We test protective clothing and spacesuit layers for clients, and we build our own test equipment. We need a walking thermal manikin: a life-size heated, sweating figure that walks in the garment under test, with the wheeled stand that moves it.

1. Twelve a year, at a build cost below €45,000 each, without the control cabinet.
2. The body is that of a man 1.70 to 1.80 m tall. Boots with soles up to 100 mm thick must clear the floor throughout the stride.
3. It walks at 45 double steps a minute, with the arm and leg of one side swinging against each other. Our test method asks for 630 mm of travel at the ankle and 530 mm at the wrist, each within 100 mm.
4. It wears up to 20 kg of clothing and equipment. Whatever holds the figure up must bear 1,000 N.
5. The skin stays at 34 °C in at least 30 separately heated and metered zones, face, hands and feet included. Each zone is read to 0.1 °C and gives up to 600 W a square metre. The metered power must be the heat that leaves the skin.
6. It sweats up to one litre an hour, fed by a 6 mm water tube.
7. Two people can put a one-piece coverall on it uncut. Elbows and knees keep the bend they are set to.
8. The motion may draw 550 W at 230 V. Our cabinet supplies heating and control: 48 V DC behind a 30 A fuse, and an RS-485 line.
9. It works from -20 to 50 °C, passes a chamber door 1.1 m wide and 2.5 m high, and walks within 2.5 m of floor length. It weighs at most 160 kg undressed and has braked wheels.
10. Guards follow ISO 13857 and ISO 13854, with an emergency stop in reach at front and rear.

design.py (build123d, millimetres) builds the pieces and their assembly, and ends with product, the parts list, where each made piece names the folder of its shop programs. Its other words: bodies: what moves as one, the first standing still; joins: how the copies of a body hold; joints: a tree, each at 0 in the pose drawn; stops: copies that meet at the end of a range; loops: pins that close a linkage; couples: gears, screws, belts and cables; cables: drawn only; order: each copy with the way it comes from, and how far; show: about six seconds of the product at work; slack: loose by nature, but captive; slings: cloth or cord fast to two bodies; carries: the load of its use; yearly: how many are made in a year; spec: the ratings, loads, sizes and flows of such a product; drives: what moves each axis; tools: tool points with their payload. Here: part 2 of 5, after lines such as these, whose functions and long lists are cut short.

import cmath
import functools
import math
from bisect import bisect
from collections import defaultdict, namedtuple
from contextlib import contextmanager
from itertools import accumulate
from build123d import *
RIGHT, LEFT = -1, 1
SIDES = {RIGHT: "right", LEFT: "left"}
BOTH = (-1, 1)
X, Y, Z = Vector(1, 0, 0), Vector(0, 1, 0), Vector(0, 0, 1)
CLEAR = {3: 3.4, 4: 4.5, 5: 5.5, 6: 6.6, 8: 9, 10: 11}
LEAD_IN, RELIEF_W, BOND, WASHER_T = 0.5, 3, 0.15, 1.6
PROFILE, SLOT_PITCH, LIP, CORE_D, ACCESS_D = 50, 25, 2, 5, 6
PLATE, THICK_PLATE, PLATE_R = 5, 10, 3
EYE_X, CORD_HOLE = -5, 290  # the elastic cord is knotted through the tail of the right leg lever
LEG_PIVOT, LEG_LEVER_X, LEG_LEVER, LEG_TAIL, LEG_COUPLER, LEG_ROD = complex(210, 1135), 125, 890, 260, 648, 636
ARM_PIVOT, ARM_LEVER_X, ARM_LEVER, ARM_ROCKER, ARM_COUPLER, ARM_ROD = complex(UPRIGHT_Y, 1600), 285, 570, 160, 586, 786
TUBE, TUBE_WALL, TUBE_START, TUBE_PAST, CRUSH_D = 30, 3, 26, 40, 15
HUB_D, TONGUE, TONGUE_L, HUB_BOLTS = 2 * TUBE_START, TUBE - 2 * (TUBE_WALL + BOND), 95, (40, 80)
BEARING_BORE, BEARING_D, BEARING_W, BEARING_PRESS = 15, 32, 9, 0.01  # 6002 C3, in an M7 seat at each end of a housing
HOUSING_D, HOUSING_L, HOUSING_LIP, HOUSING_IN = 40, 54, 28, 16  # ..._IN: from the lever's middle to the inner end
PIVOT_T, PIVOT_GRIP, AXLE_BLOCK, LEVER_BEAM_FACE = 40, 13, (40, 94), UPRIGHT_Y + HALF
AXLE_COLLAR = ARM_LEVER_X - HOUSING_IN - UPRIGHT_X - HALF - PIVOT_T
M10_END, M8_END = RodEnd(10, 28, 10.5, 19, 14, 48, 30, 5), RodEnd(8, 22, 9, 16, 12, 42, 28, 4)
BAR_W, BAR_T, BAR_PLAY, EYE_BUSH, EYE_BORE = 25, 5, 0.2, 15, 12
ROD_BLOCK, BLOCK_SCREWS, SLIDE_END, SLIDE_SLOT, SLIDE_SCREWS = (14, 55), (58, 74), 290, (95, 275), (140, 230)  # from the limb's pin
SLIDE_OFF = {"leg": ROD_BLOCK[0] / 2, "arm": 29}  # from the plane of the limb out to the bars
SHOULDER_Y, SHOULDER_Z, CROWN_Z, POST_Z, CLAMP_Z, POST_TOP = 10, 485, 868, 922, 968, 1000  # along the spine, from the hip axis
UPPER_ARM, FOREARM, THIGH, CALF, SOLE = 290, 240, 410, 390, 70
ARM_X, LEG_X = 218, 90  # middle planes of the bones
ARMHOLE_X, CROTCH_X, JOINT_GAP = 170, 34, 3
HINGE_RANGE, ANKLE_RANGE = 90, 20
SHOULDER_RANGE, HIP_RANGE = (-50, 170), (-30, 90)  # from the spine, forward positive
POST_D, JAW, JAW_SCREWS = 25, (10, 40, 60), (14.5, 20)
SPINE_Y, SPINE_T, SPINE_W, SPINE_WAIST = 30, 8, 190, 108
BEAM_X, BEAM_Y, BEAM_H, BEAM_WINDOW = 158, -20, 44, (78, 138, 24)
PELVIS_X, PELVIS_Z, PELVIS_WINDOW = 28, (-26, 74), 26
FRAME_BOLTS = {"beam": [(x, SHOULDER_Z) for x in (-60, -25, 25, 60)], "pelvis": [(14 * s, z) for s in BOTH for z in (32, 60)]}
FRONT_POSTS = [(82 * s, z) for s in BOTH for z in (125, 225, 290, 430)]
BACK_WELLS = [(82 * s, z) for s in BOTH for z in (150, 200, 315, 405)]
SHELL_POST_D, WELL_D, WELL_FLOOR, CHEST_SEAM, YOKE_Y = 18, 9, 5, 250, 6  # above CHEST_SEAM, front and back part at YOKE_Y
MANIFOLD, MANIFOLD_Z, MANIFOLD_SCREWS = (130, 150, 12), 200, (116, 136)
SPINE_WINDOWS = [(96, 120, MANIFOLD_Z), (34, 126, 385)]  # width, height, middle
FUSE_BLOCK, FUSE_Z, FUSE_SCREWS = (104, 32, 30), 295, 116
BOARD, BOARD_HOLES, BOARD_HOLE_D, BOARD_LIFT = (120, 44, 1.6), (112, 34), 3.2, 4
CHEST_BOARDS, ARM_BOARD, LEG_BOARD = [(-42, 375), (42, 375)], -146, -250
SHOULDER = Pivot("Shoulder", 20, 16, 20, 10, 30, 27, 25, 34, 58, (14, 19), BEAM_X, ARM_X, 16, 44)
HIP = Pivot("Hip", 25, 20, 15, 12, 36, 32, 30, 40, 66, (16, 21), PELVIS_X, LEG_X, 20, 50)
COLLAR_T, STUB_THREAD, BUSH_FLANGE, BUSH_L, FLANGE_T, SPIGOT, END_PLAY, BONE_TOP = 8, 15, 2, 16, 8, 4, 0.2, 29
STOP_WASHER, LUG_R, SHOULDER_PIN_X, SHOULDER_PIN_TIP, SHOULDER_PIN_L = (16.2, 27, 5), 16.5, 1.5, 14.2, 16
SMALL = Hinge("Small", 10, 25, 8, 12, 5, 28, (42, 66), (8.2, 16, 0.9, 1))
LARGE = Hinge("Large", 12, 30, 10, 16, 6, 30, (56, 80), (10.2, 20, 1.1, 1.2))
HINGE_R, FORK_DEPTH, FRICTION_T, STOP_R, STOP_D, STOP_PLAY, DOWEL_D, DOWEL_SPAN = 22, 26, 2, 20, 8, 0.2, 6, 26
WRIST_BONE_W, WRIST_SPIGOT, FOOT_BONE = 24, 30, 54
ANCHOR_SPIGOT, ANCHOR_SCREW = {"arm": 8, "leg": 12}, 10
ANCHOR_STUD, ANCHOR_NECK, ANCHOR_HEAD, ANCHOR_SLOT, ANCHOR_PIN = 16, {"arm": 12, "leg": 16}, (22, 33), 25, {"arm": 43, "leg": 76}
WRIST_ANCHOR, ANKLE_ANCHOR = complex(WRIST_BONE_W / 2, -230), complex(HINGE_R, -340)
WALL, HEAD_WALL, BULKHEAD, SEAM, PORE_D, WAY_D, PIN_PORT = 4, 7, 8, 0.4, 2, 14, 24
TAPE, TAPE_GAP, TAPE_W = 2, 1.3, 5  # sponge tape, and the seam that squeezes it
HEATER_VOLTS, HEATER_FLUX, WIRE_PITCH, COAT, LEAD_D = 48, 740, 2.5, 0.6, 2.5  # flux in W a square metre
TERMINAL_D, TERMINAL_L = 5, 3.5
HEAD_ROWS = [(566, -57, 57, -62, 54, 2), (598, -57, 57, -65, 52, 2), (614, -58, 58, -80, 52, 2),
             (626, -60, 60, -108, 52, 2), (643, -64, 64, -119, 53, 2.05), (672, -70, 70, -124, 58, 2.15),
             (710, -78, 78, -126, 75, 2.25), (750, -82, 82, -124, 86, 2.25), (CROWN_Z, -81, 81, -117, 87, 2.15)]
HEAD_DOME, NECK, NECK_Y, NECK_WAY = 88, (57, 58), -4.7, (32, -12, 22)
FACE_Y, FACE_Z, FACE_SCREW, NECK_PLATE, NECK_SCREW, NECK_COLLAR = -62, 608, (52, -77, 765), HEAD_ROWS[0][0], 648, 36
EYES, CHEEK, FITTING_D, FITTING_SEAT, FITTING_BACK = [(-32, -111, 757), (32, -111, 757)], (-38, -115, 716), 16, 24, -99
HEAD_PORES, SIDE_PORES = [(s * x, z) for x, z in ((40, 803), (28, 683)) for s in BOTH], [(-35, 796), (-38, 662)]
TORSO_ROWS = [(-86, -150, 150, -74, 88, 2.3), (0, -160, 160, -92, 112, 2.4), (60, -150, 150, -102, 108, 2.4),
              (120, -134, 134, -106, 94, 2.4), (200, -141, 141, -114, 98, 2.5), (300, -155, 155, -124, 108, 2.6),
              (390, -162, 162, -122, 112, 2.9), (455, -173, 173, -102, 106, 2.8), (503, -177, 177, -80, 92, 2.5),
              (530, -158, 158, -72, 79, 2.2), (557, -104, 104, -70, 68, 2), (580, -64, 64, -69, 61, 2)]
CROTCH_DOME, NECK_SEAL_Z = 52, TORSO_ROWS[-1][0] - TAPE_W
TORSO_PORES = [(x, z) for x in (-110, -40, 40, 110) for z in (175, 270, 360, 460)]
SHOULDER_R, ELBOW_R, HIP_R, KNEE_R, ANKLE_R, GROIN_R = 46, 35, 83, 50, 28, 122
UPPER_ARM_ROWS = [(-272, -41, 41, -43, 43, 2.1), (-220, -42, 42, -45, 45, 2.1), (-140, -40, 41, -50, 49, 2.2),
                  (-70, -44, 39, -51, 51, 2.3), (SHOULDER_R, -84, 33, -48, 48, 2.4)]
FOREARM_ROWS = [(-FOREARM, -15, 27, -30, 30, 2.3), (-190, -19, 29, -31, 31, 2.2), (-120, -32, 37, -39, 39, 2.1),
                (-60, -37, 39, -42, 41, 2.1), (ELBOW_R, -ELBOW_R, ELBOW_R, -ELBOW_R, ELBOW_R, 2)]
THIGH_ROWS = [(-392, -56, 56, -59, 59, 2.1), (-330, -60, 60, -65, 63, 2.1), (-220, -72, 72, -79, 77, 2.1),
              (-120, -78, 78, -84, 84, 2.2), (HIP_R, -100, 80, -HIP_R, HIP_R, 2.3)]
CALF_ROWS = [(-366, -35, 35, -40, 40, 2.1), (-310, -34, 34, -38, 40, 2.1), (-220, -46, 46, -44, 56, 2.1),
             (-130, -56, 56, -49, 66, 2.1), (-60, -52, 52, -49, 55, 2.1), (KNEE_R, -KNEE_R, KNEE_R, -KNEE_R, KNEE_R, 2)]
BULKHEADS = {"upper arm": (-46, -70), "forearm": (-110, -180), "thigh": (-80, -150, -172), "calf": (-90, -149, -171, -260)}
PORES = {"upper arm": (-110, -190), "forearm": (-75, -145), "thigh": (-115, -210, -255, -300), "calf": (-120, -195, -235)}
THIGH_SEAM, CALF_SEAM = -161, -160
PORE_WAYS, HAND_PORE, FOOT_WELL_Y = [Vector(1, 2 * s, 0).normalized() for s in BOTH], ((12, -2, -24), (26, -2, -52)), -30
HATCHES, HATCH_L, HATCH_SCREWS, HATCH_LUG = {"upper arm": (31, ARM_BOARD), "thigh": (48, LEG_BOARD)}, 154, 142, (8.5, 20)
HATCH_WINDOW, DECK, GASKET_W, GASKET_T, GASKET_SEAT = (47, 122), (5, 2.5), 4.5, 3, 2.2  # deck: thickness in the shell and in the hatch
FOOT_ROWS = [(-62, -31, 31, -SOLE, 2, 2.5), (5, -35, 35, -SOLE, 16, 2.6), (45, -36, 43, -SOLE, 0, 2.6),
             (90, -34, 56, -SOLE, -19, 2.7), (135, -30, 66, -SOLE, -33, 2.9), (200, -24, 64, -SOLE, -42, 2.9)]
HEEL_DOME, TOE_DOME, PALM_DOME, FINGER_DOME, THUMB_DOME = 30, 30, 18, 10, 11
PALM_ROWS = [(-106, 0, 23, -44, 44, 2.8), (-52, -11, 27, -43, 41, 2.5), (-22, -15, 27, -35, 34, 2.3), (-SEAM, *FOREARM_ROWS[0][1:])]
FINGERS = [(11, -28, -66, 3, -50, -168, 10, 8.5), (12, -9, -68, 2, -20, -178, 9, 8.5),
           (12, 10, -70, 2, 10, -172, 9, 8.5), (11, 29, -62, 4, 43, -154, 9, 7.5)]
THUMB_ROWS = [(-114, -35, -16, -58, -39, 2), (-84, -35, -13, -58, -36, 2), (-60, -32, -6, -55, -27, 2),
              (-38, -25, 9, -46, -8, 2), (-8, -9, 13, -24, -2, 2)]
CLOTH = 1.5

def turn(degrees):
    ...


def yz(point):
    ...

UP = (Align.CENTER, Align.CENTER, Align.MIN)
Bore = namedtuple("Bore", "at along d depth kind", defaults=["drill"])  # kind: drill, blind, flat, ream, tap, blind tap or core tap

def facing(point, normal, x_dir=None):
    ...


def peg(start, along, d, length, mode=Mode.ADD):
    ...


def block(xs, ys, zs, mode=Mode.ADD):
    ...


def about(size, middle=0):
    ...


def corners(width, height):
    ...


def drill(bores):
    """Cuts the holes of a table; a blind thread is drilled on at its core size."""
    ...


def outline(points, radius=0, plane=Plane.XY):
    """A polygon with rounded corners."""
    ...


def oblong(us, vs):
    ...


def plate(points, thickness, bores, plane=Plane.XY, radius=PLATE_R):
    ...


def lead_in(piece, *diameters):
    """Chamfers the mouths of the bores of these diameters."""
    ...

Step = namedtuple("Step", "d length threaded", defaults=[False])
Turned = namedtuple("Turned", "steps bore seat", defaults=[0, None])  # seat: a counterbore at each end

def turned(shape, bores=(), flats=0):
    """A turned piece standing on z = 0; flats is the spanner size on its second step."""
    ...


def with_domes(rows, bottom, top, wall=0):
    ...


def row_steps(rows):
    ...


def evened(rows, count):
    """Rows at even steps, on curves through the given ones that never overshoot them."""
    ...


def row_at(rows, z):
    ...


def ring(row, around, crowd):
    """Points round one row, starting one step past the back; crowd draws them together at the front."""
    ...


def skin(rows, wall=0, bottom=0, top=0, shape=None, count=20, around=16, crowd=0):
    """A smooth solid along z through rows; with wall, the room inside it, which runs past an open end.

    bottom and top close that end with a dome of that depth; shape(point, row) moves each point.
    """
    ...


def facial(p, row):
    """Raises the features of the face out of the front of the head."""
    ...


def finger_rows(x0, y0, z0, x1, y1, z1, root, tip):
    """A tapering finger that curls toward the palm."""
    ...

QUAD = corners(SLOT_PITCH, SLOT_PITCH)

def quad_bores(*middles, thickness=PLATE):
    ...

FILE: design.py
def hub_bores(ways):
    face = TONGUE / 2
    return [Bore((face, 0, 0), -X, HOUSING_D, TONGUE, "ream"),
            *(Bore((face, 0, way * z), -X, CLEAR[6], TONGUE) for way in ways for z in HUB_BOLTS)]


def lever_hub(ways):
    """A bearing boss with a tongue for each tube of the lever. The tubes are bedded on in epoxy, and bolted."""
    with BuildPart() as piece:
        with BuildSketch(Plane.YZ) as side_view:
            Circle(HUB_D / 2)
            with Locations([(0, way * TONGUE_L / 2) for way in ways]):
                RectangleRounded(TONGUE, TONGUE_L, PLATE_R)
            fillet([v for v in side_view.vertices() if abs(abs(v.X) - TONGUE / 2) < 0.01 and abs(v.Y) < HUB_D / 2], 7)
        extrude(amount=TONGUE / 2, both=True)
        drill(hub_bores(ways))
        lead_in(piece, HOUSING_D)
    return piece.part


def make_leg_lever_hub():
    return lever_hub(BOTH)


def make_arm_lever_hub():
    return lever_hub([-1])


# Each pin's bolt is tightened on a sleeve that is pressed through both walls of the tube
LEVER_PINS = {"Leg lever": [(LEG_LEVER, 8)], "Lever tail": [(LEG_TAIL, 10)], "Arm lever": [(ARM_ROCKER, 10), (ARM_LEVER, 8)]}
CRUSH_SLEEVES = {bolt: Turned([Step(CRUSH_D + 0.05, TUBE)], bolt + 0.2) for bolt in (8, 10)}


def make_crush_sleeve_m8():
    return turned(CRUSH_SLEEVES[8])


def make_crush_sleeve_m10():
    return turned(CRUSH_SLEEVES[10])


def tube_bores(name):
    return [*(Bore((TUBE / 2, 0, -z), -X, CLEAR[6], TUBE) for z in (*HUB_BOLTS, *[CORD_HOLE] * (name == "Lever tail"))),
            *(Bore((TUBE / 2, 0, -z), -X, CRUSH_D, TUBE, "ream") for z, _ in LEVER_PINS[name])]


def lever_tube(name):
    with BuildPart() as piece:
        with BuildSketch(Plane.XY.offset(-TUBE_START)):
            Rectangle(TUBE, TUBE)
            Rectangle(TUBE - 2 * TUBE_WALL, TUBE - 2 * TUBE_WALL, mode=Mode.SUBTRACT)
        extrude(amount=TUBE_START - LEVER_PINS[name][-1][0] - TUBE_PAST)
        drill(tube_bores(name))
    return piece.part


def make_leg_lever():
    return lever_tube("Leg lever")


def make_lever_tail():
    return lever_tube("Lever tail")


def make_arm_lever():
    return lever_tube("Arm lever")


# The lock nut clamps the inner rings and their spacer against the collar; no force of it passes the balls.
LEVER_AXLE = Turned([Step(12, 19, True), Step(22, COLLAR_T), Step(18, AXLE_COLLAR - COLLAR_T), Step(BEARING_BORE, HOUSING_L - 0.5),
                     Step(12, 20, True)])
AXLE_FLATS = 19


def make_lever_axle():
    return turned(LEVER_AXLE, flats=AXLE_FLATS)


AXLE_BLOCK_BORES = [*quad_bores((0, 0), thickness=AXLE_BLOCK[1]),
                    Bore((AXLE_BLOCK[0] / 2, 0, LEVER_BEAM_FACE - LEG_PIVOT.real), -X, 12, 22, "blind tap")]


def make_axle_block():
    return plate(oblong(about(AXLE_BLOCK[0]), about(AXLE_BLOCK[0])), AXLE_BLOCK[1], AXLE_BLOCK_BORES, radius=0)


PIVOT_PLATE_BORES = [*quad_bores((0, 0), thickness=PIVOT_T), Bore((0, 0, PIVOT_T), -Z, 12, PIVOT_T, "tap"),
                     *(Bore((*p, PIVOT_T), -Z, 11, PIVOT_T - PIVOT_GRIP, "flat") for p in QUAD)]


def make_pivot_plate():
    return plate(oblong(about(PROFILE), about(PROFILE)), PIVOT_T, PIVOT_PLATE_BORES)


def rod_bores(centres):
    return [Bore((centres, 0, BAR_T), -Z, EYE_BUSH, BAR_T, "ream"), *(Bore((x, 0, BAR_T), -Z, CLEAR[6], BAR_T) for x in SLIDE_SCREWS)]


def push_rod(centres):
    """The long bar of a push rod; x runs from the limb's pin to the lever's."""
    with BuildPart() as piece:
        with BuildSketch():
            with Locations(((SLIDE_SCREWS[0] + centres) / 2, 0)):
                SlotCenterToCenter(centres - SLIDE_SCREWS[0], BAR_W)
        extrude(amount=BAR_T)
        drill(rod_bores(centres))
    return piece.part


def make_leg_rod():
    return push_rod(LEG_ROD)


def make_arm_rod():
    return push_rod(ARM_ROD)


def make_rod_slide():
    """The short bar of a push rod; its slot sets the middle of the stride."""
    with BuildPart() as piece:
        extrude(outline(oblong((M8_END.seat, SLIDE_END), about(BAR_W)), PLATE_R), BAR_T)
        with BuildSketch():
            with Locations((sum(SLIDE_SLOT) / 2, 0)):
                SlotCenterToCenter(SLIDE_SLOT[1] - SLIDE_SLOT[0], CLEAR[6])
        extrude(amount=BAR_T, mode=Mode.SUBTRACT)
        drill([Bore((x, 0, 0), Z, CLEAR[6], BAR_T) for x in BLOCK_SCREWS])
    return piece.part


def rod_block_bores(limb):
    top = ROD_BLOCK[0] / 2 + SLIDE_OFF[limb]
    return [Bore((M8_END.seat, 0, ROD_BLOCK[0] / 2), X, 8, 17, "blind tap"),
            *(Bore((x, 0, top), -Z, 6, ROD_BLOCK[0], "blind tap" if top > ROD_BLOCK[0] else "tap") for x in BLOCK_SCREWS)]


def rod_block(limb):
    return plate(oblong((M8_END.seat, M8_END.seat + ROD_BLOCK[1]), about(BAR_W)), ROD_BLOCK[0] / 2 + SLIDE_OFF[limb], rod_block_bores(limb))


def make_leg_rod_block():
    return rod_block("leg")


def make_arm_rod_block():
    return rod_block("arm")


def rod_sleeve(lever_x, slide_x):
    """The pin on which a push rod's eye runs; its shoulder brings the rod in line with its slide."""
    shoulder = lever_x - TUBE / 2 - slide_x - 2 * BAR_T - BAR_PLAY
    return Turned([Step(19, shoulder), Step(EYE_BORE - 0.1, BAR_T + 2 * BAR_PLAY)], 8.2)


ROD_SLEEVES = {"leg": rod_sleeve(LEG_LEVER_X, LEG_X + SLIDE_OFF["leg"]), "arm": rod_sleeve(ARM_LEVER_X, ARM_X + SLIDE_OFF["arm"])}
ROD_BUSH = Turned([Step(EYE_BUSH + 0.05, BAR_T)], EYE_BORE)


def make_leg_rod_sleeve():
    return turned(ROD_SLEEVES["leg"])


def make_arm_rod_sleeve():
    return turned(ROD_SLEEVES["arm"])


def make_rod_bush():
    return turned(ROD_BUSH)


# ================================================================ manikin: frame and joints
# The post's spigot turns freely in the beam until the cross holes meet. A spring pin then keys it, and a nut draws it home.
BEAM_TOP, POST_SPIGOT, POST_GROOVE = SHOULDER_Z + BEAM_H / 2, 18, (2, 0.4)
HANGER_POST = Turned([Step(16, STUB_THREAD, True), Step(POST_SPIGOT - 0.03, BEAM_H - 1), Step(POST_D, POST_TOP - BEAM_TOP)])
POST_FOOT = POST_TOP - sum(step.length for step in HANGER_POST.steps)
HANGER_POST_BORES = [Bore((0, -POST_SPIGOT / 2, SHOULDER_Z - POST_FOOT), Y, DOWEL_D, POST_SPIGOT),
                     Bore((0, -POST_D / 2, NECK_SCREW - POST_FOOT), Y, 5, 13, "blind tap"),
                     Bore((-POST_D / 2, 0, CLAMP_Z - POST_FOOT), X, 10.2, POST_D)]


def make_hanger_post():
    """One bar from the shoulder beam to the clamp; a shallow groove sets off its head."""
    with BuildPart() as piece:
        add(turned(HANGER_POST, HANGER_POST_BORES))
        with Locations((0, 0, POST_Z - POST_FOOT)):
            add(washer(POST_D - 2 * POST_GROOVE[1], POST_D + 1, POST_GROOVE[0]), mode=Mode.SUBTRACT)
    return piece.part


BEAM_BORES = [*(Bore((x, SPINE_Y, z), -Y, 8, 16, "blind tap") for x, z in FRAME_BOLTS["beam"]),
              *(Bore((s * BEAM_X, SHOULDER_Y, SHOULDER_Z), X * -s, SHOULDER.thread, BEAM_X - BEAM_WINDOW[1] + 2, "tap") for s in BOTH),
              Bore((0, 0, BEAM_TOP), -Z, POST_SPIGOT, BEAM_H, "ream"), Bore((0, SPINE_Y, SHOULDER_Z), -Y, DOWEL_D, SPINE_Y - BEAM_Y)]
PELVIS_BORES = [*(Bore((x, SPINE_Y, z), -Y, 8, 16, "blind tap") for x, z in FRAME_BOLTS["pelvis"]),
                *(Bore((s * PELVIS_X, 0, 0), X * -s, HIP.thread, PELVIS_X - PELVIS_WINDOW / 2 + 3, "tap") for s in BOTH)]
SPINE_FACE = Plane.XZ.offset(-SPINE_Y)


def beam_window(side):
    return outline(oblong((side * BEAM_WINDOW[0], side * BEAM_WINDOW[1]), about(BEAM_WINDOW[2], SHOULDER_Z)), 9, SPINE_FACE)


def pelvis_window():
    return outline(oblong(about(PELVIS_WINDOW), about(PELVIS_WINDOW)), 9, SPINE_FACE)


def make_shoulder_beam():
    """Its windows let the harness into the hollow stubs."""
    with BuildPart() as piece:
        extrude(outline(oblong(about(2 * BEAM_X), about(BEAM_H, SHOULDER_Z)), PLATE_R, SPINE_FACE), SPINE_Y - BEAM_Y)
        for side in SIDES:
            extrude(beam_window(side), SPINE_Y - BEAM_Y, mode=Mode.SUBTRACT)
        drill(BEAM_BORES)
    return piece.part


def make_pelvis_block():
    with BuildPart() as piece:
        extrude(outline(oblong(about(2 * PELVIS_X), PELVIS_Z), PLATE_R, SPINE_FACE), SPINE_Y - BEAM_Y)
        extrude(pelvis_window(), SPINE_Y - BEAM_Y, mode=Mode.SUBTRACT)
        drill(PELVIS_BORES)
    return piece.part


MANIFOLD_POINTS = [(x, MANIFOLD_Z + z) for x, z in corners(*MANIFOLD_SCREWS)]
FUSE_POINTS = [(x, FUSE_Z) for x in about(FUSE_SCREWS)]
SPINE_BORES = [Bore((x, SPINE_Y, z), Y, d, SPINE_T, kind) for points, d, kind in (
    ([*FRAME_BOLTS["beam"], *FRAME_BOLTS["pelvis"], (0, SHOULDER_Z)], CLEAR[8], "drill"), (FRONT_POSTS, CLEAR[4], "drill"),
    (BACK_WELLS + MANIFOLD_POINTS + FUSE_POINTS, 4, "tap"),
    ([(x + v, z + u) for x, z in CHEST_BOARDS for u, v in corners(*BOARD_HOLES)], 3, "tap")) for x, z in points]


def make_spine_plate():
    half = [(PELVIS_X, 18), (PELVIS_X, SPINE_WAIST), (SPINE_W / 2, SPINE_WAIST), (SPINE_W / 2, BEAM_TOP)]
    with BuildPart() as piece:
        add(plate(half + [(-x, z) for x, z in half[::-1]], -SPINE_T, SPINE_BORES, SPINE_FACE, 6))
        for wide, high, middle in SPINE_WINDOWS:
            extrude(outline(oblong(about(wide), about(high, middle)), 12, SPINE_FACE), -SPINE_T, mode=Mode.SUBTRACT)
    return piece.part


def hub_length(pivot):
    return pivot.bone_x - pivot.bone_t / 2 + SPIGOT - pivot.seat - COLLAR_T - END_PLAY - BUSH_FLANGE


def stub_shape(pivot):
    """The bushes close by 0.08 as they are pressed in and by 0.03 when warm, which leaves 0.09 of play."""
    journal = Step(pivot.d - 0.2, hub_length(pivot) + 2 * (BUSH_FLANGE + END_PLAY))
    return Turned([Step(pivot.thread, pivot.root, True), Step(pivot.collar, COLLAR_T), journal, Step(pivot.thread, STUB_THREAD, True)], pivot.bore)


def hub_shape(pivot):
    return Turned([Step(pivot.hub, SPIGOT), Step(pivot.flange, FLANGE_T), Step(pivot.hub, hub_length(pivot) - FLANGE_T - SPIGOT)], pivot.bush)


def bush_shape(pivot):
    return Turned([Step(pivot.collar, BUSH_FLANGE), Step(pivot.bush + 0.08, BUSH_L)], pivot.d)


def hub_screws(pivot):
    return corners(2 * pivot.screws[0], 2 * pivot.screws[1])


def flange_bores(pivot):
    return [Bore((*p, SPIGOT), Z, CLEAR[5], FLANGE_T) for p in hub_screws(pivot)]


def make_shoulder_stub():
    return turned(stub_shape(SHOULDER), flats=SHOULDER.flats)


def make_hip_stub():
    return turned(stub_shape(HIP), flats=HIP.flats)


def make_shoulder_hub():
    return turned(hub_shape(SHOULDER), flange_bores(SHOULDER))


def make_hip_hub():
    return turned(hub_shape(HIP), flange_bores(HIP))


def make_shoulder_bush():
    return turned(bush_shape(SHOULDER))


def make_hip_bush():
    return turned(bush_shape(HIP))


def make_shoulder_stop_washer():
    """It takes the outer bush's thrust. Its lug, on +x, fills the part of the turn that the stop pin doesn't sweep."""
    bore, d, thickness = STOP_WASHER
    flank = turn(180 - (SHOULDER_RANGE[1] - SHOULDER_RANGE[0]) / 2)
    apex = DOWEL_D / 2 / flank.imag
    with BuildPart() as piece:
        with BuildSketch() as top_view:
            Polygon((apex, 0), yz(apex + d / flank), (d, 0), yz(apex + d * flank), align=None)
            Circle(LUG_R, mode=Mode.INTERSECT)
            Circle(d / 2)
            fillet(top_view.vertices().group_by(Axis.X)[0], 0.5)
        extrude(amount=thickness)
        Hole(bore / 2)
    return piece.part


def dowels(hinge):
    """Two spring pins line up a fork's cheeks on their bone, and carry its moment."""
    return [(y, hinge.bolts[-1]) for y in about(DOWEL_SPAN)]


def fork_bores(hinge, length, thickness, for_pins="drill"):
    holes = [*((0, z, CLEAR[6], "drill") for z in hinge.bolts), *((*p, DOWEL_D, for_pins) for p in dowels(hinge))]
    return [Bore((thickness / 2, y, z - length), -X, d, thickness, kind) for y, z, d, kind in holes]


def upper_bone_bores(pivot, hinge, length, board):
    t = pivot.bone_t
    return [Bore((t / 2, 0, 0), -X, pivot.hub + 0.1, t), *(Bore((t / 2, *p), -X, 5, t, "tap") for p in hub_screws(pivot)),
            *(Bore((t / 2, v, board + u), -X, 3, 8, "blind tap") for u, v in corners(*BOARD_HOLES)), *fork_bores(hinge, length, t)]


UPPER_ARM_BORES = [*upper_bone_bores(SHOULDER, SMALL, UPPER_ARM, ARM_BOARD),
                   Bore((SHOULDER_PIN_X, 0, BONE_TOP), -Z, DOWEL_D, BONE_TOP - LUG_R, "ream")]
THIGH_BORES = upper_bone_bores(HIP, LARGE, THIGH, LEG_BOARD)


def upper_bone(pivot, length, bores):
    return plate(oblong(about(pivot.bone_w), (FORK_DEPTH - length, BONE_TOP)), pivot.bone_t, bores, Plane.YZ.offset(-pivot.bone_t / 2), 9)


def make_upper_arm_bone():
    return upper_bone(SHOULDER, UPPER_ARM, UPPER_ARM_BORES)


def make_thigh_bone():
    return upper_bone(HIP, THIGH, THIGH_BORES)


def tongue_bores(hinge):
    return [Bore((hinge.tongue / 2, 0, 0), -X, hinge.pin, hinge.tongue, "ream")]


def anchor_socket(limb, at, hinge):
    return [Bore((0, *yz(at)), -Y, ANCHOR_SPIGOT[limb], ANCHOR_STUD + 0.5, "blind"),
            Bore((hinge.tongue / 2, *yz(at - ANCHOR_SCREW)), -X, CLEAR[4], hinge.tongue)]


FOREARM_BORES = [*tongue_bores(SMALL), *anchor_socket("arm", WRIST_ANCHOR, SMALL)]
CALF_BORES = [*tongue_bores(LARGE), *anchor_socket("leg", ANKLE_ANCHOR, LARGE), *fork_bores(SMALL, CALF, LARGE.tongue)]
FOOT_BORES = tongue_bores(SMALL)


def tongue(hinge, flank, sweep, bores):
    """A bone with a round head. The fork's stop pin runs in a notch of the rim, over sweep degrees from the top toward the back."""
    play, width = math.degrees(STOP_PLAY / STOP_R), STOP_D + 2 * STOP_PLAY
    first, last = turn(90 - sweep[0] - play), turn(90 - sweep[1] + play)
    floor, side, far = STOP_R - width / 2, 1j * width / 2, 3 * HINGE_R
    with BuildPart() as piece:
        with BuildSketch(Plane.YZ) as side_view:
            with BuildLine():
                ThreePointArc((HINGE_R, 0), (0, HINGE_R), (-HINGE_R, 0))
                Polyline((-HINGE_R, 0), *((-y, z) for y, z in flank), *flank[::-1], (HINGE_R, 0))
            make_face()
            fillet([v for v in side_view.vertices() if v.Y < -HINGE_R], 7)
            with BuildLine():
                ThreePointArc(yz(first * (STOP_R + side)), yz(first * (STOP_R + side * turn(45))), yz(first * floor))
                ThreePointArc(yz(first * floor), yz(turn(90 - sum(sweep) / 2) * floor), yz(last * floor))
                ThreePointArc(yz(last * floor), yz(last * (STOP_R - side * turn(-45))), yz(last * (STOP_R - side)))
                Polyline(*map(yz, (last * (STOP_R - side), last * (far - side), first * (far + side), first * (STOP_R + side))))
            make_face(mode=Mode.SUBTRACT)
        extrude(amount=hinge.tongue / 2, both=True)
        drill(bores[:1])
        lead_in(piece, hinge.pin)
        drill(bores[1:])
    return piece.part


def make_forearm_bone():
    flank = [(HINGE_R, -30), (WRIST_BONE_W / 2, -80), (WRIST_BONE_W / 2, -FOREARM - WRIST_SPIGOT)]
    return tongue(SMALL, flank, (-HINGE_RANGE, 0), FOREARM_BORES)


def make_calf_bone():
    return tongue(LARGE, [(HINGE_R, FORK_DEPTH - CALF)], (0, HINGE_RANGE), CALF_BORES)


def make_foot_bone():
    return tongue(SMALL, [(HINGE_R, -FOOT_BONE)], (-ANKLE_RANGE, ANKLE_RANGE), FOOT_BORES)


def cheek_bores(hinge):
    pins = [Bore((hinge.cheek / 2, 0, z), -X, d, hinge.cheek, "ream") for z, d in ((0, hinge.pin), (STOP_R, STOP_D))]
    y, z = yz(ANKLE_ANCHOR - ANCHOR_SCREW + CALF * 1j)
    anchor_screws = [Bore((hinge.cheek / 2, s * y, z), -X, CLEAR[4], hinge.cheek) for s in BOTH if hinge is SMALL]
    return pins + fork_bores(hinge, 0, hinge.cheek, "ream") + anchor_screws


def cheek(hinge):
    top = hinge.bolts[-1] + 11
    with BuildPart() as piece:
        with BuildSketch(Plane.YZ) as side_view:
            with BuildLine():
                ThreePointArc((-HINGE_R, 0), (0, -HINGE_R), (HINGE_R, 0))
                Polyline((HINGE_R, 0), (HINGE_R, top), (-HINGE_R, top), (-HINGE_R, 0))
            make_face()
            fillet(side_view.vertices().group_by(Axis.Y)[-1], 8)
        extrude(amount=hinge.cheek / 2, both=True)
        drill(cheek_bores(hinge))
    return piece.part


def make_small_cheek():
    return cheek(SMALL)


def make_large_cheek():
    return cheek(LARGE)


def washer(bore, d, thickness):
    with BuildPart() as piece:
        Cylinder(d / 2, thickness, align=UP)
        Hole(bore / 2)
    return piece.part


def friction_shape(hinge):
    return Turned([Step(hinge.washer, FRICTION_T)], hinge.pin + 0.3)


def friction_washer(hinge):
    with BuildPart() as piece:
        add(washer(friction_shape(hinge).bore, hinge.washer, FRICTION_T))
        for which, size in ((-1, LEAD_IN), (0, 0.3)):
            chamfer(piece.edges().group_by(Axis.Z)[-1].sort_by(SortBy.LENGTH)[which], size)
    return piece.part


def make_small_friction_washer():
    return friction_washer(SMALL)


def make_large_friction_washer():
    return friction_washer(LARGE)


ANCHOR_GAP = M8_END.ball_w + 0.3


def anchor_shape(limb):
    d, length = ANCHOR_HEAD
    return Turned([Step(ANCHOR_SPIGOT[limb] - 0.05, ANCHOR_STUD), Step(ANCHOR_NECK[limb], ANCHOR_PIN[limb] + d / 2 - length), Step(d, length)])


def anchor_bores(limb):
    return [Bore((-ANCHOR_HEAD[0] / 2, 0, ANCHOR_STUD + ANCHOR_PIN[limb]), X, M8_END.d, ANCHOR_HEAD[0], "ream"),
            Bore((-ANCHOR_SPIGOT[limb] / 2, 0, ANCHOR_STUD - ANCHOR_SCREW), X, 4, ANCHOR_SPIGOT[limb], "tap")]


def rod_anchor(limb):
    top = sum(step.length for step in anchor_shape(limb).steps)
    with BuildPart() as piece:
        add(turned(anchor_shape(limb), anchor_bores(limb)))
        block(about(ANCHOR_GAP), about(2 * ANCHOR_HEAD[0]), (top - ANCHOR_SLOT, top), Mode.SUBTRACT)
    return piece.part


def make_wrist_anchor():
    return rod_anchor("arm")


def make_ankle_anchor():
    return rod_anchor("leg")


def make_zone_board():
    bores = [Bore((*p, 0), Z, BOARD_HOLE_D, BOARD[2]) for p in corners(*BOARD_HOLES)]
    return plate(oblong(about(BOARD[0]), about(BOARD[1])), BOARD[2], bores, radius=0)


# ================================================================ manikin: the 34 heated zones
# Here a sintered shell is the former, and insulates the frame:
# a zone's heater wire and its 100 ohm nickel sense wire are laid side by side over the whole of its outside, and buried in
# COAT of heat-conducting epoxy, which drops 0.4 K at full power. They end on a terminal that is potted in the wall
# Like every coat, this one is left off the solid with the wires in it; the shell's winding sheet gives each wire and each turn.
AROUND = 120
FORMS = {"head": (HEAD_ROWS, 0, HEAD_DOME), "torso": (TORSO_ROWS, CROTCH_DOME, 0), "upper arm": (UPPER_ARM_ROWS, 0, SHOULDER_R),
         "forearm": (FOREARM_ROWS, 0, ELBOW_R), "thigh": (THIGH_ROWS, 0, HIP_R), "calf": (CALF_ROWS, 0, KNEE_R),
         "foot": (FOOT_ROWS, HEEL_DOME, TOE_DOME), "hand": (PALM_ROWS, PALM_DOME, 0), "hand, thumb": (THUMB_ROWS, THUMB_DOME, 0),
         **{f"hand, finger {k}": (finger_rows(*finger), FINGER_DOME, 0) for k, finger in enumerate(FINGERS, 1)}}
INNER_FACE = {"upper arm": ARMHOLE_X + JOINT_GAP - ARM_X, "thigh": CROTCH_X + JOINT_GAP - LEG_X}


def crook_rim(length, ball, fold):
    """Where a rim is cut back on the side to which the joint folds: 1 behind a knee, -1 ahead of an elbow."""
    return (-4 * fold, 12 - length), (2 * ball * fold, 2.1 * ball + 12 - length)


def in_crook(p, *joint):
    (y0, z0), (y1, z1) = crook_rim(*joint)
    return p.Z < z0 + (p.Y - y0) * (z1 - z0) / (y1 - y0)


def fork_width(hinge):
    return hinge.tongue + 2 * (FRICTION_T + hinge.cheek)


def in_fork(p, hinge, bone_w, fold):
    in_slot = abs(p.X) < fork_width(hinge) / 2 + JOINT_GAP and min(fold * p.Y, p.Z) > -bone_w / 2 - JOINT_GAP
    return in_slot or math.hypot(p.Y, p.Z) < PIN_PORT / 2


def at_anchor(p, anchor):
    return p.Y > 0 and abs(p.X) < PIN_PORT / 2 and abs(p.Z - anchor.imag) < PIN_PORT


@functools.cache
def sections(form):
    return evened(with_domes(*FORMS[form]), 60)


def within(form, p):
    rows = sections(form)
    _, x0, x1, y0, y1, n = rows[bisect(rows, p.Z, key=lambda row: row[0]) - 1]
    return rows[0][0] < p.Z < rows[-1][0] and abs((2 * p.X - x0 - x1) / (x1 - x0)) ** n + abs((2 * p.Y - y0 - y1) / (y1 - y0)) ** n < 0.96


def on_hand(p):
    return not any(within(form, p) for form in FORMS if form.startswith("hand"))


def on_skull(p):
    return p.X > 0 and not on_face(p) and p.Z > TORSO_ROWS[-1][0] and math.hypot(p.X, p.Y) > POST_D


def on_hatch(name, p):
    return p.X > HATCHES[name][0] and abs(p.Z - HATCHES[name][1]) < HATCH_L / 2


def on_face(p):
    return p.Y < FACE_Y and p.Z > FACE_Z


def on_fitting(p):
    return any(math.hypot(p.X - abs(x), p.Z - z) < FITTING_SEAT / 2 for x, _, z in (*EYES, CHEEK))


def on_torso(p):
    r, along = HIP_R + 3 * JOINT_GAP, complex(p.Y, p.Z) / turn(-HIP_RANGE[0])
    in_hip = abs(along) < r or (p.Y < 0 and p.Z < r) or (along.real < r and along.imag < 0)
    return 0 < p.X < (CROTCH_X if in_hip else ARMHOLE_X - JOINT_GAP)


def on_upper_arm(p):
    return p.X > INNER_FACE["upper arm"] and not on_hatch("upper arm", p) and not in_crook(p, UPPER_ARM, ELBOW_R, -1)


def on_thigh(p):
    in_groin = p.X < INNER_FACE["thigh"] - max(math.hypot(p.Y, p.Z) - GROIN_R, 0)
    return not (in_groin or on_hatch("thigh", p) or in_crook(p, THIGH, KNEE_R, 1))


# The zones of the left side, which together cover all its skin. A zone's lead comes to its inlet, inside the shell.
Zone = namedtuple("Zone", "shell form inlet covers link", defaults=[0])

ZONES = {
    "trunk": {"face": Zone("Face shell", "head", (25, -76, 636), lambda p: p.X > 0 and on_face(p) and not on_fitting(p)),
              "head and neck": Zone("Skull", "head", (30, 40, 700), on_skull),
              "chest": Zone("Chest shell", "torso", (125, -55, 395), lambda p: on_torso(p) and p.Y < YOKE_Y and p.Z > CHEST_SEAM),
              "back": Zone("Back cover", "torso", (130, 50, 375), lambda p: on_torso(p) and p.Y > YOKE_Y and p.Z > CHEST_SEAM),
              "abdomen": Zone("Abdomen shell", "torso", (112, -40, 200), lambda p: on_torso(p) and p.Y < 0 and p.Z < CHEST_SEAM),
              "loins and seat": Zone("Lumbar cover", "torso", (115, 30, 225), lambda p: on_torso(p) and p.Y > 0 and p.Z < CHEST_SEAM)},
    "arm": {"hand": Zone("hand", "hand", (13, 2, -20), on_hand, 2),
            "forearm": Zone("forearm shell", "forearm", (22, 0, -140),
                            lambda p: not (in_fork(p, SMALL, SHOULDER.bone_w, -1) or at_anchor(p, WRIST_ANCHOR)), 1),
            "upper arm": Zone("upper arm shell", "upper arm", (12, 35, -165), lambda p: on_upper_arm(p) and p.Z < ARM_BOARD),
            "arm hatch": Zone("upper arm hatch", "upper arm", (31, 0, -135), lambda p: on_hatch("upper arm", p)),
            "shoulder": Zone("upper arm shell", "upper arm", (12, 37, -125), lambda p: on_upper_arm(p) and p.Z > ARM_BOARD)},
    "leg": {"foot": Zone("foot", "foot", (-2, FOOT_WELL_Y, -32),
                         lambda p: p.length > ANKLE_R + 2 * JOINT_GAP and math.hypot(p.Y, p.Z) > PIN_PORT / 2, 2),
            "calf": Zone("lower calf shell", "calf", (28, 0, -215), lambda p: p.Z < CALF_SEAM and not at_anchor(p, ANKLE_ANCHOR), 1),
            "knee": Zone("upper calf shell", "calf", (34, 0, -125), lambda p: p.Z > CALF_SEAM and not in_fork(p, LARGE, HIP.bone_w, 1), 1),
            "thigh hatch": Zone("thigh hatch", "thigh", (52, 0, -245), lambda p: on_hatch("thigh", p)),
            "thigh": Zone("lower thigh shell", "thigh", (20, 58, -232), lambda p: on_thigh(p) and p.Z < THIGH_SEAM),
            "hip": Zone("upper thigh shell", "thigh", (50, -10, -120), lambda p: on_thigh(p) and p.Z > THIGH_SEAM)}}


@functools.cache
def courses(form, pitch):
    """Rings of points on a skin, about pitch apart."""
    rows = with_domes(*FORMS[form])
    shape = {"head": facial, "foot": lambda p, row: Vector(p.X, -p.Z, p.Y)}.get(form, lambda p, row: p)
    rows = evened(rows, 2 * round(sum(row_steps(rows)) / pitch) + 1)[1::2]
    return [[shape(p, row) for p in ring(row, AROUND, 0)] for row in rows]


@functools.cache
def outlet(zone):
    """The point of a zone's skin that lies nearest to its inlet."""
    spots = sorted((p for course in courses(zone.form, 4 * WIRE_PITCH) for p in course), key=lambda p: math.dist(p, zone.inlet))
    return next(filter(zone.covers, spots))


def terminal_seat(zone, side):
    inlet, mouth = (Vector(side * x, y, z) for x, y, z in (zone.inlet, outlet(zone)))
    return facing(mouth, mouth - inlet) * Pos(0, 0, -TERMINAL_L)


def lead_holes(form, sides=(LEFT,)):
    holes = [(Vector(zone.inlet), outlet(zone) - zone.inlet) for zones in ZONES.values() for zone in zones.values() if zone.form == form]
    return [Bore((s * p.X, p.Y, p.Z), Vector(s * way.X, way.Y, way.Z), TERMINAL_D + 2 * BOND, way.length + WALL) for p, way in holes for s in sides]


def zone_terminal():
    with BuildPart() as piece:
        Cylinder(TERMINAL_D / 2, TERMINAL_L, align=UP)
    return piece.part


# ================================================================ manikin: shells
FAR = 1000
ALL = (-FAR, FAR)


def pores(points, along):
    return [Bore(Vector(p) - along * 200, along, PORE_D, 400) for p in points]


@functools.cache
def head_shell():
    lug_x, lug_y, lug_z = FACE_SCREW
    with BuildPart() as room:
        add(skin(HEAD_ROWS, HEAD_WALL, top=HEAD_DOME, count=26))
        block(ALL, ALL, (-FAR, NECK_PLATE + BULKHEAD), Mode.SUBTRACT)
        drill([Bore((x, FITTING_BACK + 14, z), -Y, FITTING_SEAT + 6, 60) for x, _, z in (*EYES, CHEEK)])
        for s in BOTH:
            block((s * lug_x, s * FAR), (lug_y - 7, FACE_Y + 12), about(16, lug_z), Mode.SUBTRACT)
    with BuildPart() as shell:
        add(skin(HEAD_ROWS, top=HEAD_DOME, shape=facial, count=76, around=40, crowd=0.65))
        add(room.part, mode=Mode.SUBTRACT)
        drill([*pores([(x, 0, z) for x, z in HEAD_PORES], Y), *pores([(0, *p) for p in SIDE_PORES], X), *lead_holes("head", SIDES)])
    return shell.part


def make_skull():
    lug_x, lug_y, lug_z = FACE_SCREW
    with BuildPart() as piece:
        add(head_shell())
        block(ALL, (-FAR, FACE_Y), (FACE_Z, FAR), Mode.SUBTRACT)
        block(about(NECK_COLLAR), about(NECK_COLLAR), (NECK_PLATE, NECK_SCREW + 12))
        for s in BOTH:
            block((s * (lug_x - 10), s * lug_x), (lug_y - 7, FACE_Y + 12), about(16, lug_z))
        drill([Bore((0, 0, NECK_PLATE), Z, POST_D + 0.4, CROWN_Z), Bore((0, -NECK_COLLAR / 2, NECK_SCREW), Y, CLEAR[5], 10),
               *(Bore((s * lug_x, lug_y, lug_z), X * -s, 2.2, 10) for s in BOTH),
               *(Bore((s * NECK_WAY[0], NECK_WAY[1], NECK_PLATE), Z, NECK_WAY[2], BULKHEAD) for s in BOTH)])
    return piece.part


def make_face_shell():
    lug_x, lug_y, lug_z = FACE_SCREW
    with BuildPart() as piece:
        add(head_shell())
        block(ALL, (-FAR, FACE_Y - TAPE_GAP), (FACE_Z + TAPE_GAP, FAR), Mode.INTERSECT)
        for seat in (*EYES, CHEEK):
            peg(seat, Y, FITTING_SEAT - 1, FITTING_BACK - seat[1] - 1)
            drill([Bore(seat, -Y, FITTING_SEAT, 30), Bore(seat, Y, FITTING_D + 0.4, 20),
                   Bore((seat[0], FITTING_BACK, seat[2]), Y, FITTING_SEAT - 2, 30)])
        for s in BOTH:
            drill([Bore((s * lug_x, lug_y, lug_z), X * s, CLEAR[3], 30), Bore((s * (lug_x + 16), lug_y, lug_z), X * s, 7, 30)])
    return piece.part


def hip_sweep(extra):
    """The side view of the room that a thigh sweeps, from its back stop to sitting."""
    r, back = HIP_R + JOINT_GAP + extra, turn(-HIP_RANGE[0])
    with BuildSketch(Plane.YZ) as sweep:
        with BuildLine():
            ThreePointArc(yz(r * back), yz(r * turn(60)), (0, r))
            Polyline((0, r), (-300, r), (-300, -300), yz((r - 300j) * back), yz(r * back))
        make_face()
    return sweep.sketch


def torso_body(wall):
    with BuildPart() as body:
        add(skin(TORSO_ROWS, wall, bottom=CROTCH_DOME, count=34, around=24))
        block(about(2 * (ARMHOLE_X - JOINT_GAP - wall)), ALL, ALL, Mode.INTERSECT)
        for s in BOTH:
            extrude(Pos(s * (CROTCH_X - wall), 0, 0) * hip_sweep(wall), 200, dir=X * s, mode=Mode.SUBTRACT)
    return body.part


@functools.cache
def torso_shell():
    back = SPINE_Y + SPINE_T
    with BuildPart() as room:
        add(torso_body(WALL))
        block(ALL, ALL, (NECK_SEAL_Z - 1, FAR), Mode.SUBTRACT)
        drill([*(Bore((x, -1, z), -Y, SHELL_POST_D, 200) for x, z in FRONT_POSTS), *(Bore((x, back, z), Y, SHELL_POST_D, 200) for x, z in BACK_WELLS)])
    with BuildPart() as shell:
        add(torso_body(0))
        add(room.part, mode=Mode.SUBTRACT)
        with BuildSketch(Plane((0, NECK_Y, BEAM_TOP))):
            Ellipse(*(r + TAPE_GAP for r in NECK))
        extrude(amount=100, mode=Mode.SUBTRACT)
        drill([Bore((-200, SHOULDER_Y, SHOULDER_Z), X, SHOULDER.collar + 2 * TAPE_GAP, 400),
               Bore((-200, 0, 0), X, HIP.collar + 2 * TAPE_GAP, 400), *lead_holes("torso", SIDES),
               *(Bore((x, back, z), Y, CLEAR[4] + 0.5, WELL_FLOOR) for x, z in BACK_WELLS),
               *(Bore((x, back + WELL_FLOOR, z), Y, WELL_D, 200) for x, z in BACK_WELLS), *pores([(x, 0, z) for x, z in TORSO_PORES], Y)])
    return shell.part


def torso_front(heights, seam=0):
    with BuildPart() as piece:
        add(torso_shell())
        block(ALL, (-FAR, seam - TAPE_GAP / 2), heights, Mode.INTERSECT)
        posts = [(x, SPINE_Y, z) for x, z in FRONT_POSTS if heights[0] < z < heights[1]]
        with Locations([facing(post, -Y) for post in posts]):
            Cylinder(SHELL_POST_D / 2 - 2, SPINE_Y + 2, align=UP)
        drill([Bore(post, -Y, 5, 10) for post in posts])
    return piece.part


def torso_back(heights, seam=0):
    with BuildPart() as piece:
        add(torso_shell())
        block(ALL, (seam + TAPE_GAP / 2, FAR), heights, Mode.INTERSECT)
    return piece.part


def make_chest_shell():
    return torso_front((CHEST_SEAM + TAPE_GAP, FAR), YOKE_Y)


def make_abdomen_shell():
    return torso_front((-FAR, CHEST_SEAM))


def make_back_cover():
    return torso_back((CHEST_SEAM + TAPE_GAP, FAR), YOKE_Y)


def make_lumbar_cover():
    return torso_back((-FAR, CHEST_SEAM))


# Sponge tape closes the seams of head and trunk, but for a drain under the crotch. It is drawn at its free thickness.
SIDE_TAPE, LEVEL_TAPE = (-TAPE_GAP / 2, TAPE - TAPE_GAP / 2), (CHEST_SEAM, CHEST_SEAM + TAPE)
CHEST_SEALS = {f"{which.capitalize()} {name} seal": ((0, side * FAR), [YOKE_Y + y for y in SIDE_TAPE], heights) for side, which in SIDES.items()
               for name, heights in (("flank", (LEVEL_TAPE[1], SHOULDER_Z)), ("yoke", (SHOULDER_Z, FAR)))}


def rim_tape(shell, room, spare=None):
    """The tape on a rim of a shell: it fills a box, but for a spare box."""
    with BuildPart() as tape:
        block(*room)
        if spare:
            block(*spare, Mode.SUBTRACT)
        add(shell, mode=Mode.INTERSECT)
    return tape.part


def face_seal():
    return rim_tape(head_shell(), (ALL, (-FAR, FACE_Y), (FACE_Z, FAR)), (ALL, (-FAR, FACE_Y - TAPE), (FACE_Z + TAPE, FAR)))


def abdomen_seal():
    return rim_tape(torso_shell(), (ALL, (-FAR, SIDE_TAPE[1]), (0, LEVEL_TAPE[1])), (ALL, (-FAR, SIDE_TAPE[0]), (0, CHEST_SEAM)))


def lumbar_seal():
    return rim_tape(torso_shell(), (ALL, (SIDE_TAPE[1], FAR), LEVEL_TAPE))


def chest_seal(name):
    return rim_tape(torso_shell(), CHEST_SEALS[name])


def neck_seal():
    with BuildPart() as tape:
        with BuildSketch(Plane((0, NECK_Y, NECK_SEAL_Z))):
            Ellipse(*(r + TAPE for r in NECK))
            Ellipse(*NECK, mode=Mode.SUBTRACT)
        extrude(amount=TAPE_W)
    return tape.part


def stub_seal(pivot):
    """Wound round the collar of a stub, where it stands still in the wall of the trunk."""
    with BuildPart() as tape:
        with BuildSketch() as collar:
            Circle(pivot.collar / 2)
            Rectangle(pivot.flats, 2 * pivot.collar, mode=Mode.INTERSECT)
        Cylinder(pivot.collar / 2 + TAPE, COLLAR_T, align=UP)
        extrude(collar.sketch, COLLAR_T, mode=Mode.SUBTRACT)
    return tape.part


def way_x(bone_t):
    """Where the harness runs, beside a bone of this thickness."""
    return bone_t / 2 + WAY_D / 2 - 1


def hatch_seats(name):
    x, middle = HATCHES[name]
    return [Vector(x, 0, z) for z in about(HATCH_SCREWS, middle)]


def hatch_window(grow, x=0, middle=0):
    return outline(oblong(about(HATCH_WINDOW[0] + 2 * grow), about(HATCH_WINDOW[1] + 2 * grow, middle)), 2 + grow, Plane.YZ.offset(x))


def make_hatch_gasket():
    """Closed-cell foam; the hatch squeezes it flush with its seat."""
    with BuildPart() as piece:
        extrude(hatch_window(GASKET_W), GASKET_T)
        extrude(hatch_window(0), GASKET_T, mode=Mode.SUBTRACT)
    return piece.part


def hatchway(name, shell):
    x, middle = HATCHES[name]
    with BuildPart() as piece:
        add(shell)
        block((x, FAR), ALL, about(HATCH_L, middle), Mode.SUBTRACT)
        extrude(hatch_window(GASKET_W + SEAM, x, middle), -GASKET_SEAT, mode=Mode.SUBTRACT)
        drill([Bore(seat, -X, 5, HATCH_LUG[0]) for seat in hatch_seats(name)])
    return piece.part


def hatch(name, shell):
    x, middle = HATCHES[name]
    with BuildPart() as piece:
        add(shell)
        block((x, FAR), ALL, about(HATCH_L - 2 * SEAM, middle), Mode.INTERSECT)
        for seat in hatch_seats(name):
            drill([Bore(seat, X, CLEAR[4] + 0.5, WELL_FLOOR), Bore(seat + X * WELL_FLOOR, X, WELL_D - 1, 40)])
    return piece.part


def hatch_deck(name):
    """The land round a hatch's window, with a dam at each end for its screws."""
    x, middle = HATCHES[name]
    with BuildPart() as deck:
        block((x - DECK[0], x + DECK[1]), ALL, about(HATCH_L, middle))
        extrude(hatch_window(0, x, middle), sum(DECK), both=True, mode=Mode.SUBTRACT)
        for s, seat in zip(BOTH, hatch_seats(name)):
            block((x - HATCH_LUG[0], FAR), ALL, about(HATCH_LUG[1], seat.Z + 4 * s))
    return deck.part


def limb_shell(name, bone):
    """A hollow limb with a round top and an open end. Its bulkheads are bonded to the bone; each has a way, in which the harness is potted."""
    rows, _, dome = FORMS[name]
    with BuildPart() as room:
        add(skin(rows, WALL, top=dome, count=24))
        for z in BULKHEADS[name]:
            block(ALL, ALL, about(BULKHEAD, z), Mode.SUBTRACT)
        if name in HATCHES:
            block((-FAR, INNER_FACE[name] + WALL), ALL, (BULKHEADS[name][1], FAR), Mode.SUBTRACT)
            add(hatch_deck(name), mode=Mode.SUBTRACT)
    span = (BULKHEADS[name][-1] - BULKHEAD, BULKHEADS[name][0] + BULKHEAD)
    with BuildPart() as shell:
        add(skin(rows, top=dome, count=24))
        add(room.part, mode=Mode.SUBTRACT)
        with BuildSketch(Plane.XY.offset(span[0])):
            Rectangle(bone[0] + 2 * BOND, bone[1] + 2 * BOND)
            with Locations((way_x(bone[0]), 0)):
                Circle(WAY_D / 2)
        extrude(amount=span[1] - span[0], mode=Mode.SUBTRACT)
        for way in PORE_WAYS:
            drill(pores([(0, 0, z) for z in PORES[name]], way))
        drill(lead_holes(name))
    return shell.part


def crook(*joint):
    low, high = crook_rim(*joint)
    extrude(outline([low, high, (high[0], low[1])], plane=Plane.YZ), 100, both=True, mode=Mode.SUBTRACT)


def anchor_ports(limb, at):
    """Openings for a rod anchor, and for its cross screw."""
    drill([Bore((0, *yz(at)), Y, ANCHOR_NECK[limb] + 1, 50), Bore((0, *yz(at - ANCHOR_SCREW)), X, WELL_D - 1, 50)])


def fork_slot(hinge, bone_w, fold):
    """Opens a ball for the sweep of the fork, and for the pin."""
    block(about(fork_width(hinge) + JOINT_GAP), (-fold * (bone_w / 2 + 2), fold * FAR), (-bone_w / 2 - 2, FAR), Mode.SUBTRACT)
    peg((-100, 0, 0), X, PIN_PORT, 200, Mode.SUBTRACT)


@functools.cache
def upper_arm_shell():
    with BuildPart() as piece:
        add(limb_shell("upper arm", (SHOULDER.bone_t, SHOULDER.bone_w)))
        block((-FAR, INNER_FACE["upper arm"]), ALL, ALL, Mode.SUBTRACT)
        peg((0, 0, 0), -X, SHOULDER.flange + 2, 100, Mode.SUBTRACT)
        crook(UPPER_ARM, ELBOW_R, -1)
    return piece.part


@functools.cache
def make_left_upper_arm_shell():
    return hatchway("upper arm", upper_arm_shell())


@functools.cache
def make_left_upper_arm_hatch():
    return hatch("upper arm", upper_arm_shell())


@functools.cache
def make_left_forearm_shell():
    with BuildPart() as piece:
        add(limb_shell("forearm", (SMALL.tongue, WRIST_BONE_W)))
        fork_slot(SMALL, SHOULDER.bone_w, -1)
        anchor_ports("arm", WRIST_ANCHOR)
    return piece.part


@functools.cache
def thigh_shell():
    with BuildPart() as shell:
        add(limb_shell("thigh", (HIP.bone_t, HIP.bone_w)))
        with Locations(facing((INNER_FACE["thigh"], 0, 0), -X)):
            Cone(GROIN_R, GROIN_R + 60, 60, align=UP, mode=Mode.SUBTRACT)
        peg((0, 0, 0), -X, HIP.flange + 2, 100, Mode.SUBTRACT)
        crook(THIGH, KNEE_R, 1)
    return shell.part


@functools.cache
def calf_shell():
    with BuildPart() as shell:
        add(limb_shell("calf", (LARGE.tongue, 2 * HINGE_R)))
        fork_slot(LARGE, HIP.bone_w, 1)
        anchor_ports("leg", ANKLE_ANCHOR)
    return shell.part


def band(shell, heights):
    with BuildPart() as piece:
        add(shell)
        block(ALL, ALL, heights, Mode.INTERSECT)
    return piece.part


@functools.cache
def make_left_upper_thigh_shell():
    return band(thigh_shell(), (THIGH_SEAM + SEAM, FAR))


@functools.cache
def make_left_lower_thigh_shell():
    return hatchway("thigh", band(thigh_shell(), (-FAR, THIGH_SEAM)))


@functools.cache
def make_left_thigh_hatch():
    return hatch("thigh", thigh_shell())


@functools.cache
def make_left_upper_calf_shell():
    return band(calf_shell(), (CALF_SEAM + SEAM, FAR))


@functools.cache
def make_left_lower_calf_shell():
    return band(calf_shell(), (-FAR, CALF_SEAM))


@functools.cache
def make_left_hand():
    with BuildPart() as piece:
        add(skin(PALM_ROWS, bottom=PALM_DOME, count=16))
        for finger in FINGERS:
            add(skin(finger_rows(*finger), bottom=FINGER_DOME, count=24, around=8))
        add(skin(THUMB_ROWS, bottom=THUMB_DOME, count=22, around=8))
        block(about(SMALL.tongue + 2 * BOND), about(WRIST_BONE_W + 2 * BOND), (-WRIST_SPIGOT, 0), Mode.SUBTRACT)
        peg((way_x(SMALL.tongue), 0, 0), -Z, 9, WRIST_SPIGOT, Mode.SUBTRACT)
        peg(HAND_PORE[0], Vector(HAND_PORE[1]) - HAND_PORE[0], 3.4, 60, Mode.SUBTRACT)
        drill(lead_holes("hand"))
    return piece.part


@functools.cache
def make_left_foot():
    """The forefoot is hollow; its powder runs out through the well for the lead."""
    r, lean = HINGE_R + 2, turn(-ANKLE_RANGE)
    with BuildPart() as room:
        add(skin(FOOT_ROWS, WALL + 1, bottom=HEEL_DOME, top=TOE_DOME, count=26, around=20), rotation=(90, 0, 0))
        block(ALL, (FOOT_WELL_Y - 1, FAR), ALL, Mode.SUBTRACT)
        block(ALL, (FOOT_WELL_Y - 10, FAR), (-20, FAR), Mode.SUBTRACT)
    with BuildPart() as piece:
        add(skin(FOOT_ROWS, bottom=HEEL_DOME, top=TOE_DOME, count=26, around=20), rotation=(90, 0, 0))
        add(room.part, mode=Mode.SUBTRACT)
        Sphere(ANKLE_R, rotation=(0, 90, 0))
        with BuildSketch(Plane.YZ):
            with BuildLine():
                near, far = r * lean, (r + 60j) * lean
                ThreePointArc((-near.real, near.imag), (0, -r), yz(near))
                Polyline(yz(near), yz(far), (-far.real, far.imag), (-near.real, near.imag))
            make_face()
        extrude(amount=(fork_width(SMALL) + JOINT_GAP) / 2, both=True, mode=Mode.SUBTRACT)
        block(about(SMALL.tongue + 2 * BOND), about(2 * (HINGE_R + BOND)), (-FOOT_BONE, 0), Mode.SUBTRACT)
        drill([Bore((-100, 0, 0), X, PIN_PORT, 200), Bore((0, FOOT_WELL_Y, -40), Z, 9, 100), Bore((-2, FOOT_WELL_Y, -40), -Z, 3.4, SOLE)])
        drill(lead_holes("foot"))
    return piece.part


def mirrored(left):
    with BuildPart() as piece:
        add(left)
        mirror(about=Plane.YZ, mode=Mode.REPLACE)
    return piece.part


def make_right_upper_arm_shell():
    return mirrored(make_left_upper_arm_shell())


def make_right_upper_arm_hatch():
    return mirrored(make_left_upper_arm_hatch())


def make_right_thigh_hatch():
    return mirrored(make_left_thigh_hatch())


def make_right_forearm_shell():
    return mirrored(make_left_forearm_shell())


def make_right_upper_thigh_shell():
    return mirrored(make_left_upper_thigh_shell())


def make_right_lower_thigh_shell():
    return mirrored(make_left_lower_thigh_shell())


def make_right_upper_calf_shell():
    return mirrored(make_left_upper_calf_shell())


def make_right_lower_calf_shell():
    return mirrored(make_left_lower_calf_shell())


def make_right_hand():
    return mirrored(make_left_hand())


def make_right_foot():
    return mirrored(make_left_foot())


# ================================================================ the garment under test
def cloth_tube(rows, limits, *trims, opening=None, **form):
    """A tube of cloth, closed by a flat gusset where it would pass the limits in x; opening is cut out of a gusset at x = 0."""
    with BuildPart() as room:
        block((limits[0] + CLOTH, limits[1] - CLOTH), ALL, ALL)
        if opening:
            extrude(outline(opening, plane=Plane.YZ), 4 * CLOTH, both=True)
        add(skin(rows, CLOTH, **form), mode=Mode.INTERSECT)
    with BuildPart() as cloth:
        add([skin(rows, **form), *trims])
        block(limits, ALL, ALL, Mode.INTERSECT)
        add(room.part, mode=Mode.SUBTRACT)
    return cloth.part


def on_front(rows, x, z):
    """The point of a skin's front at x and z, and its row."""
    _, x0, x1, y0, y1, n = row = row_at(rows, z)
    return Vector(x, (y0 + y1 - (y1 - y0) * (1 - abs((2 * x - x0 - x1) / (x1 - x0)) ** n) ** (1 / n)) / 2, z), row
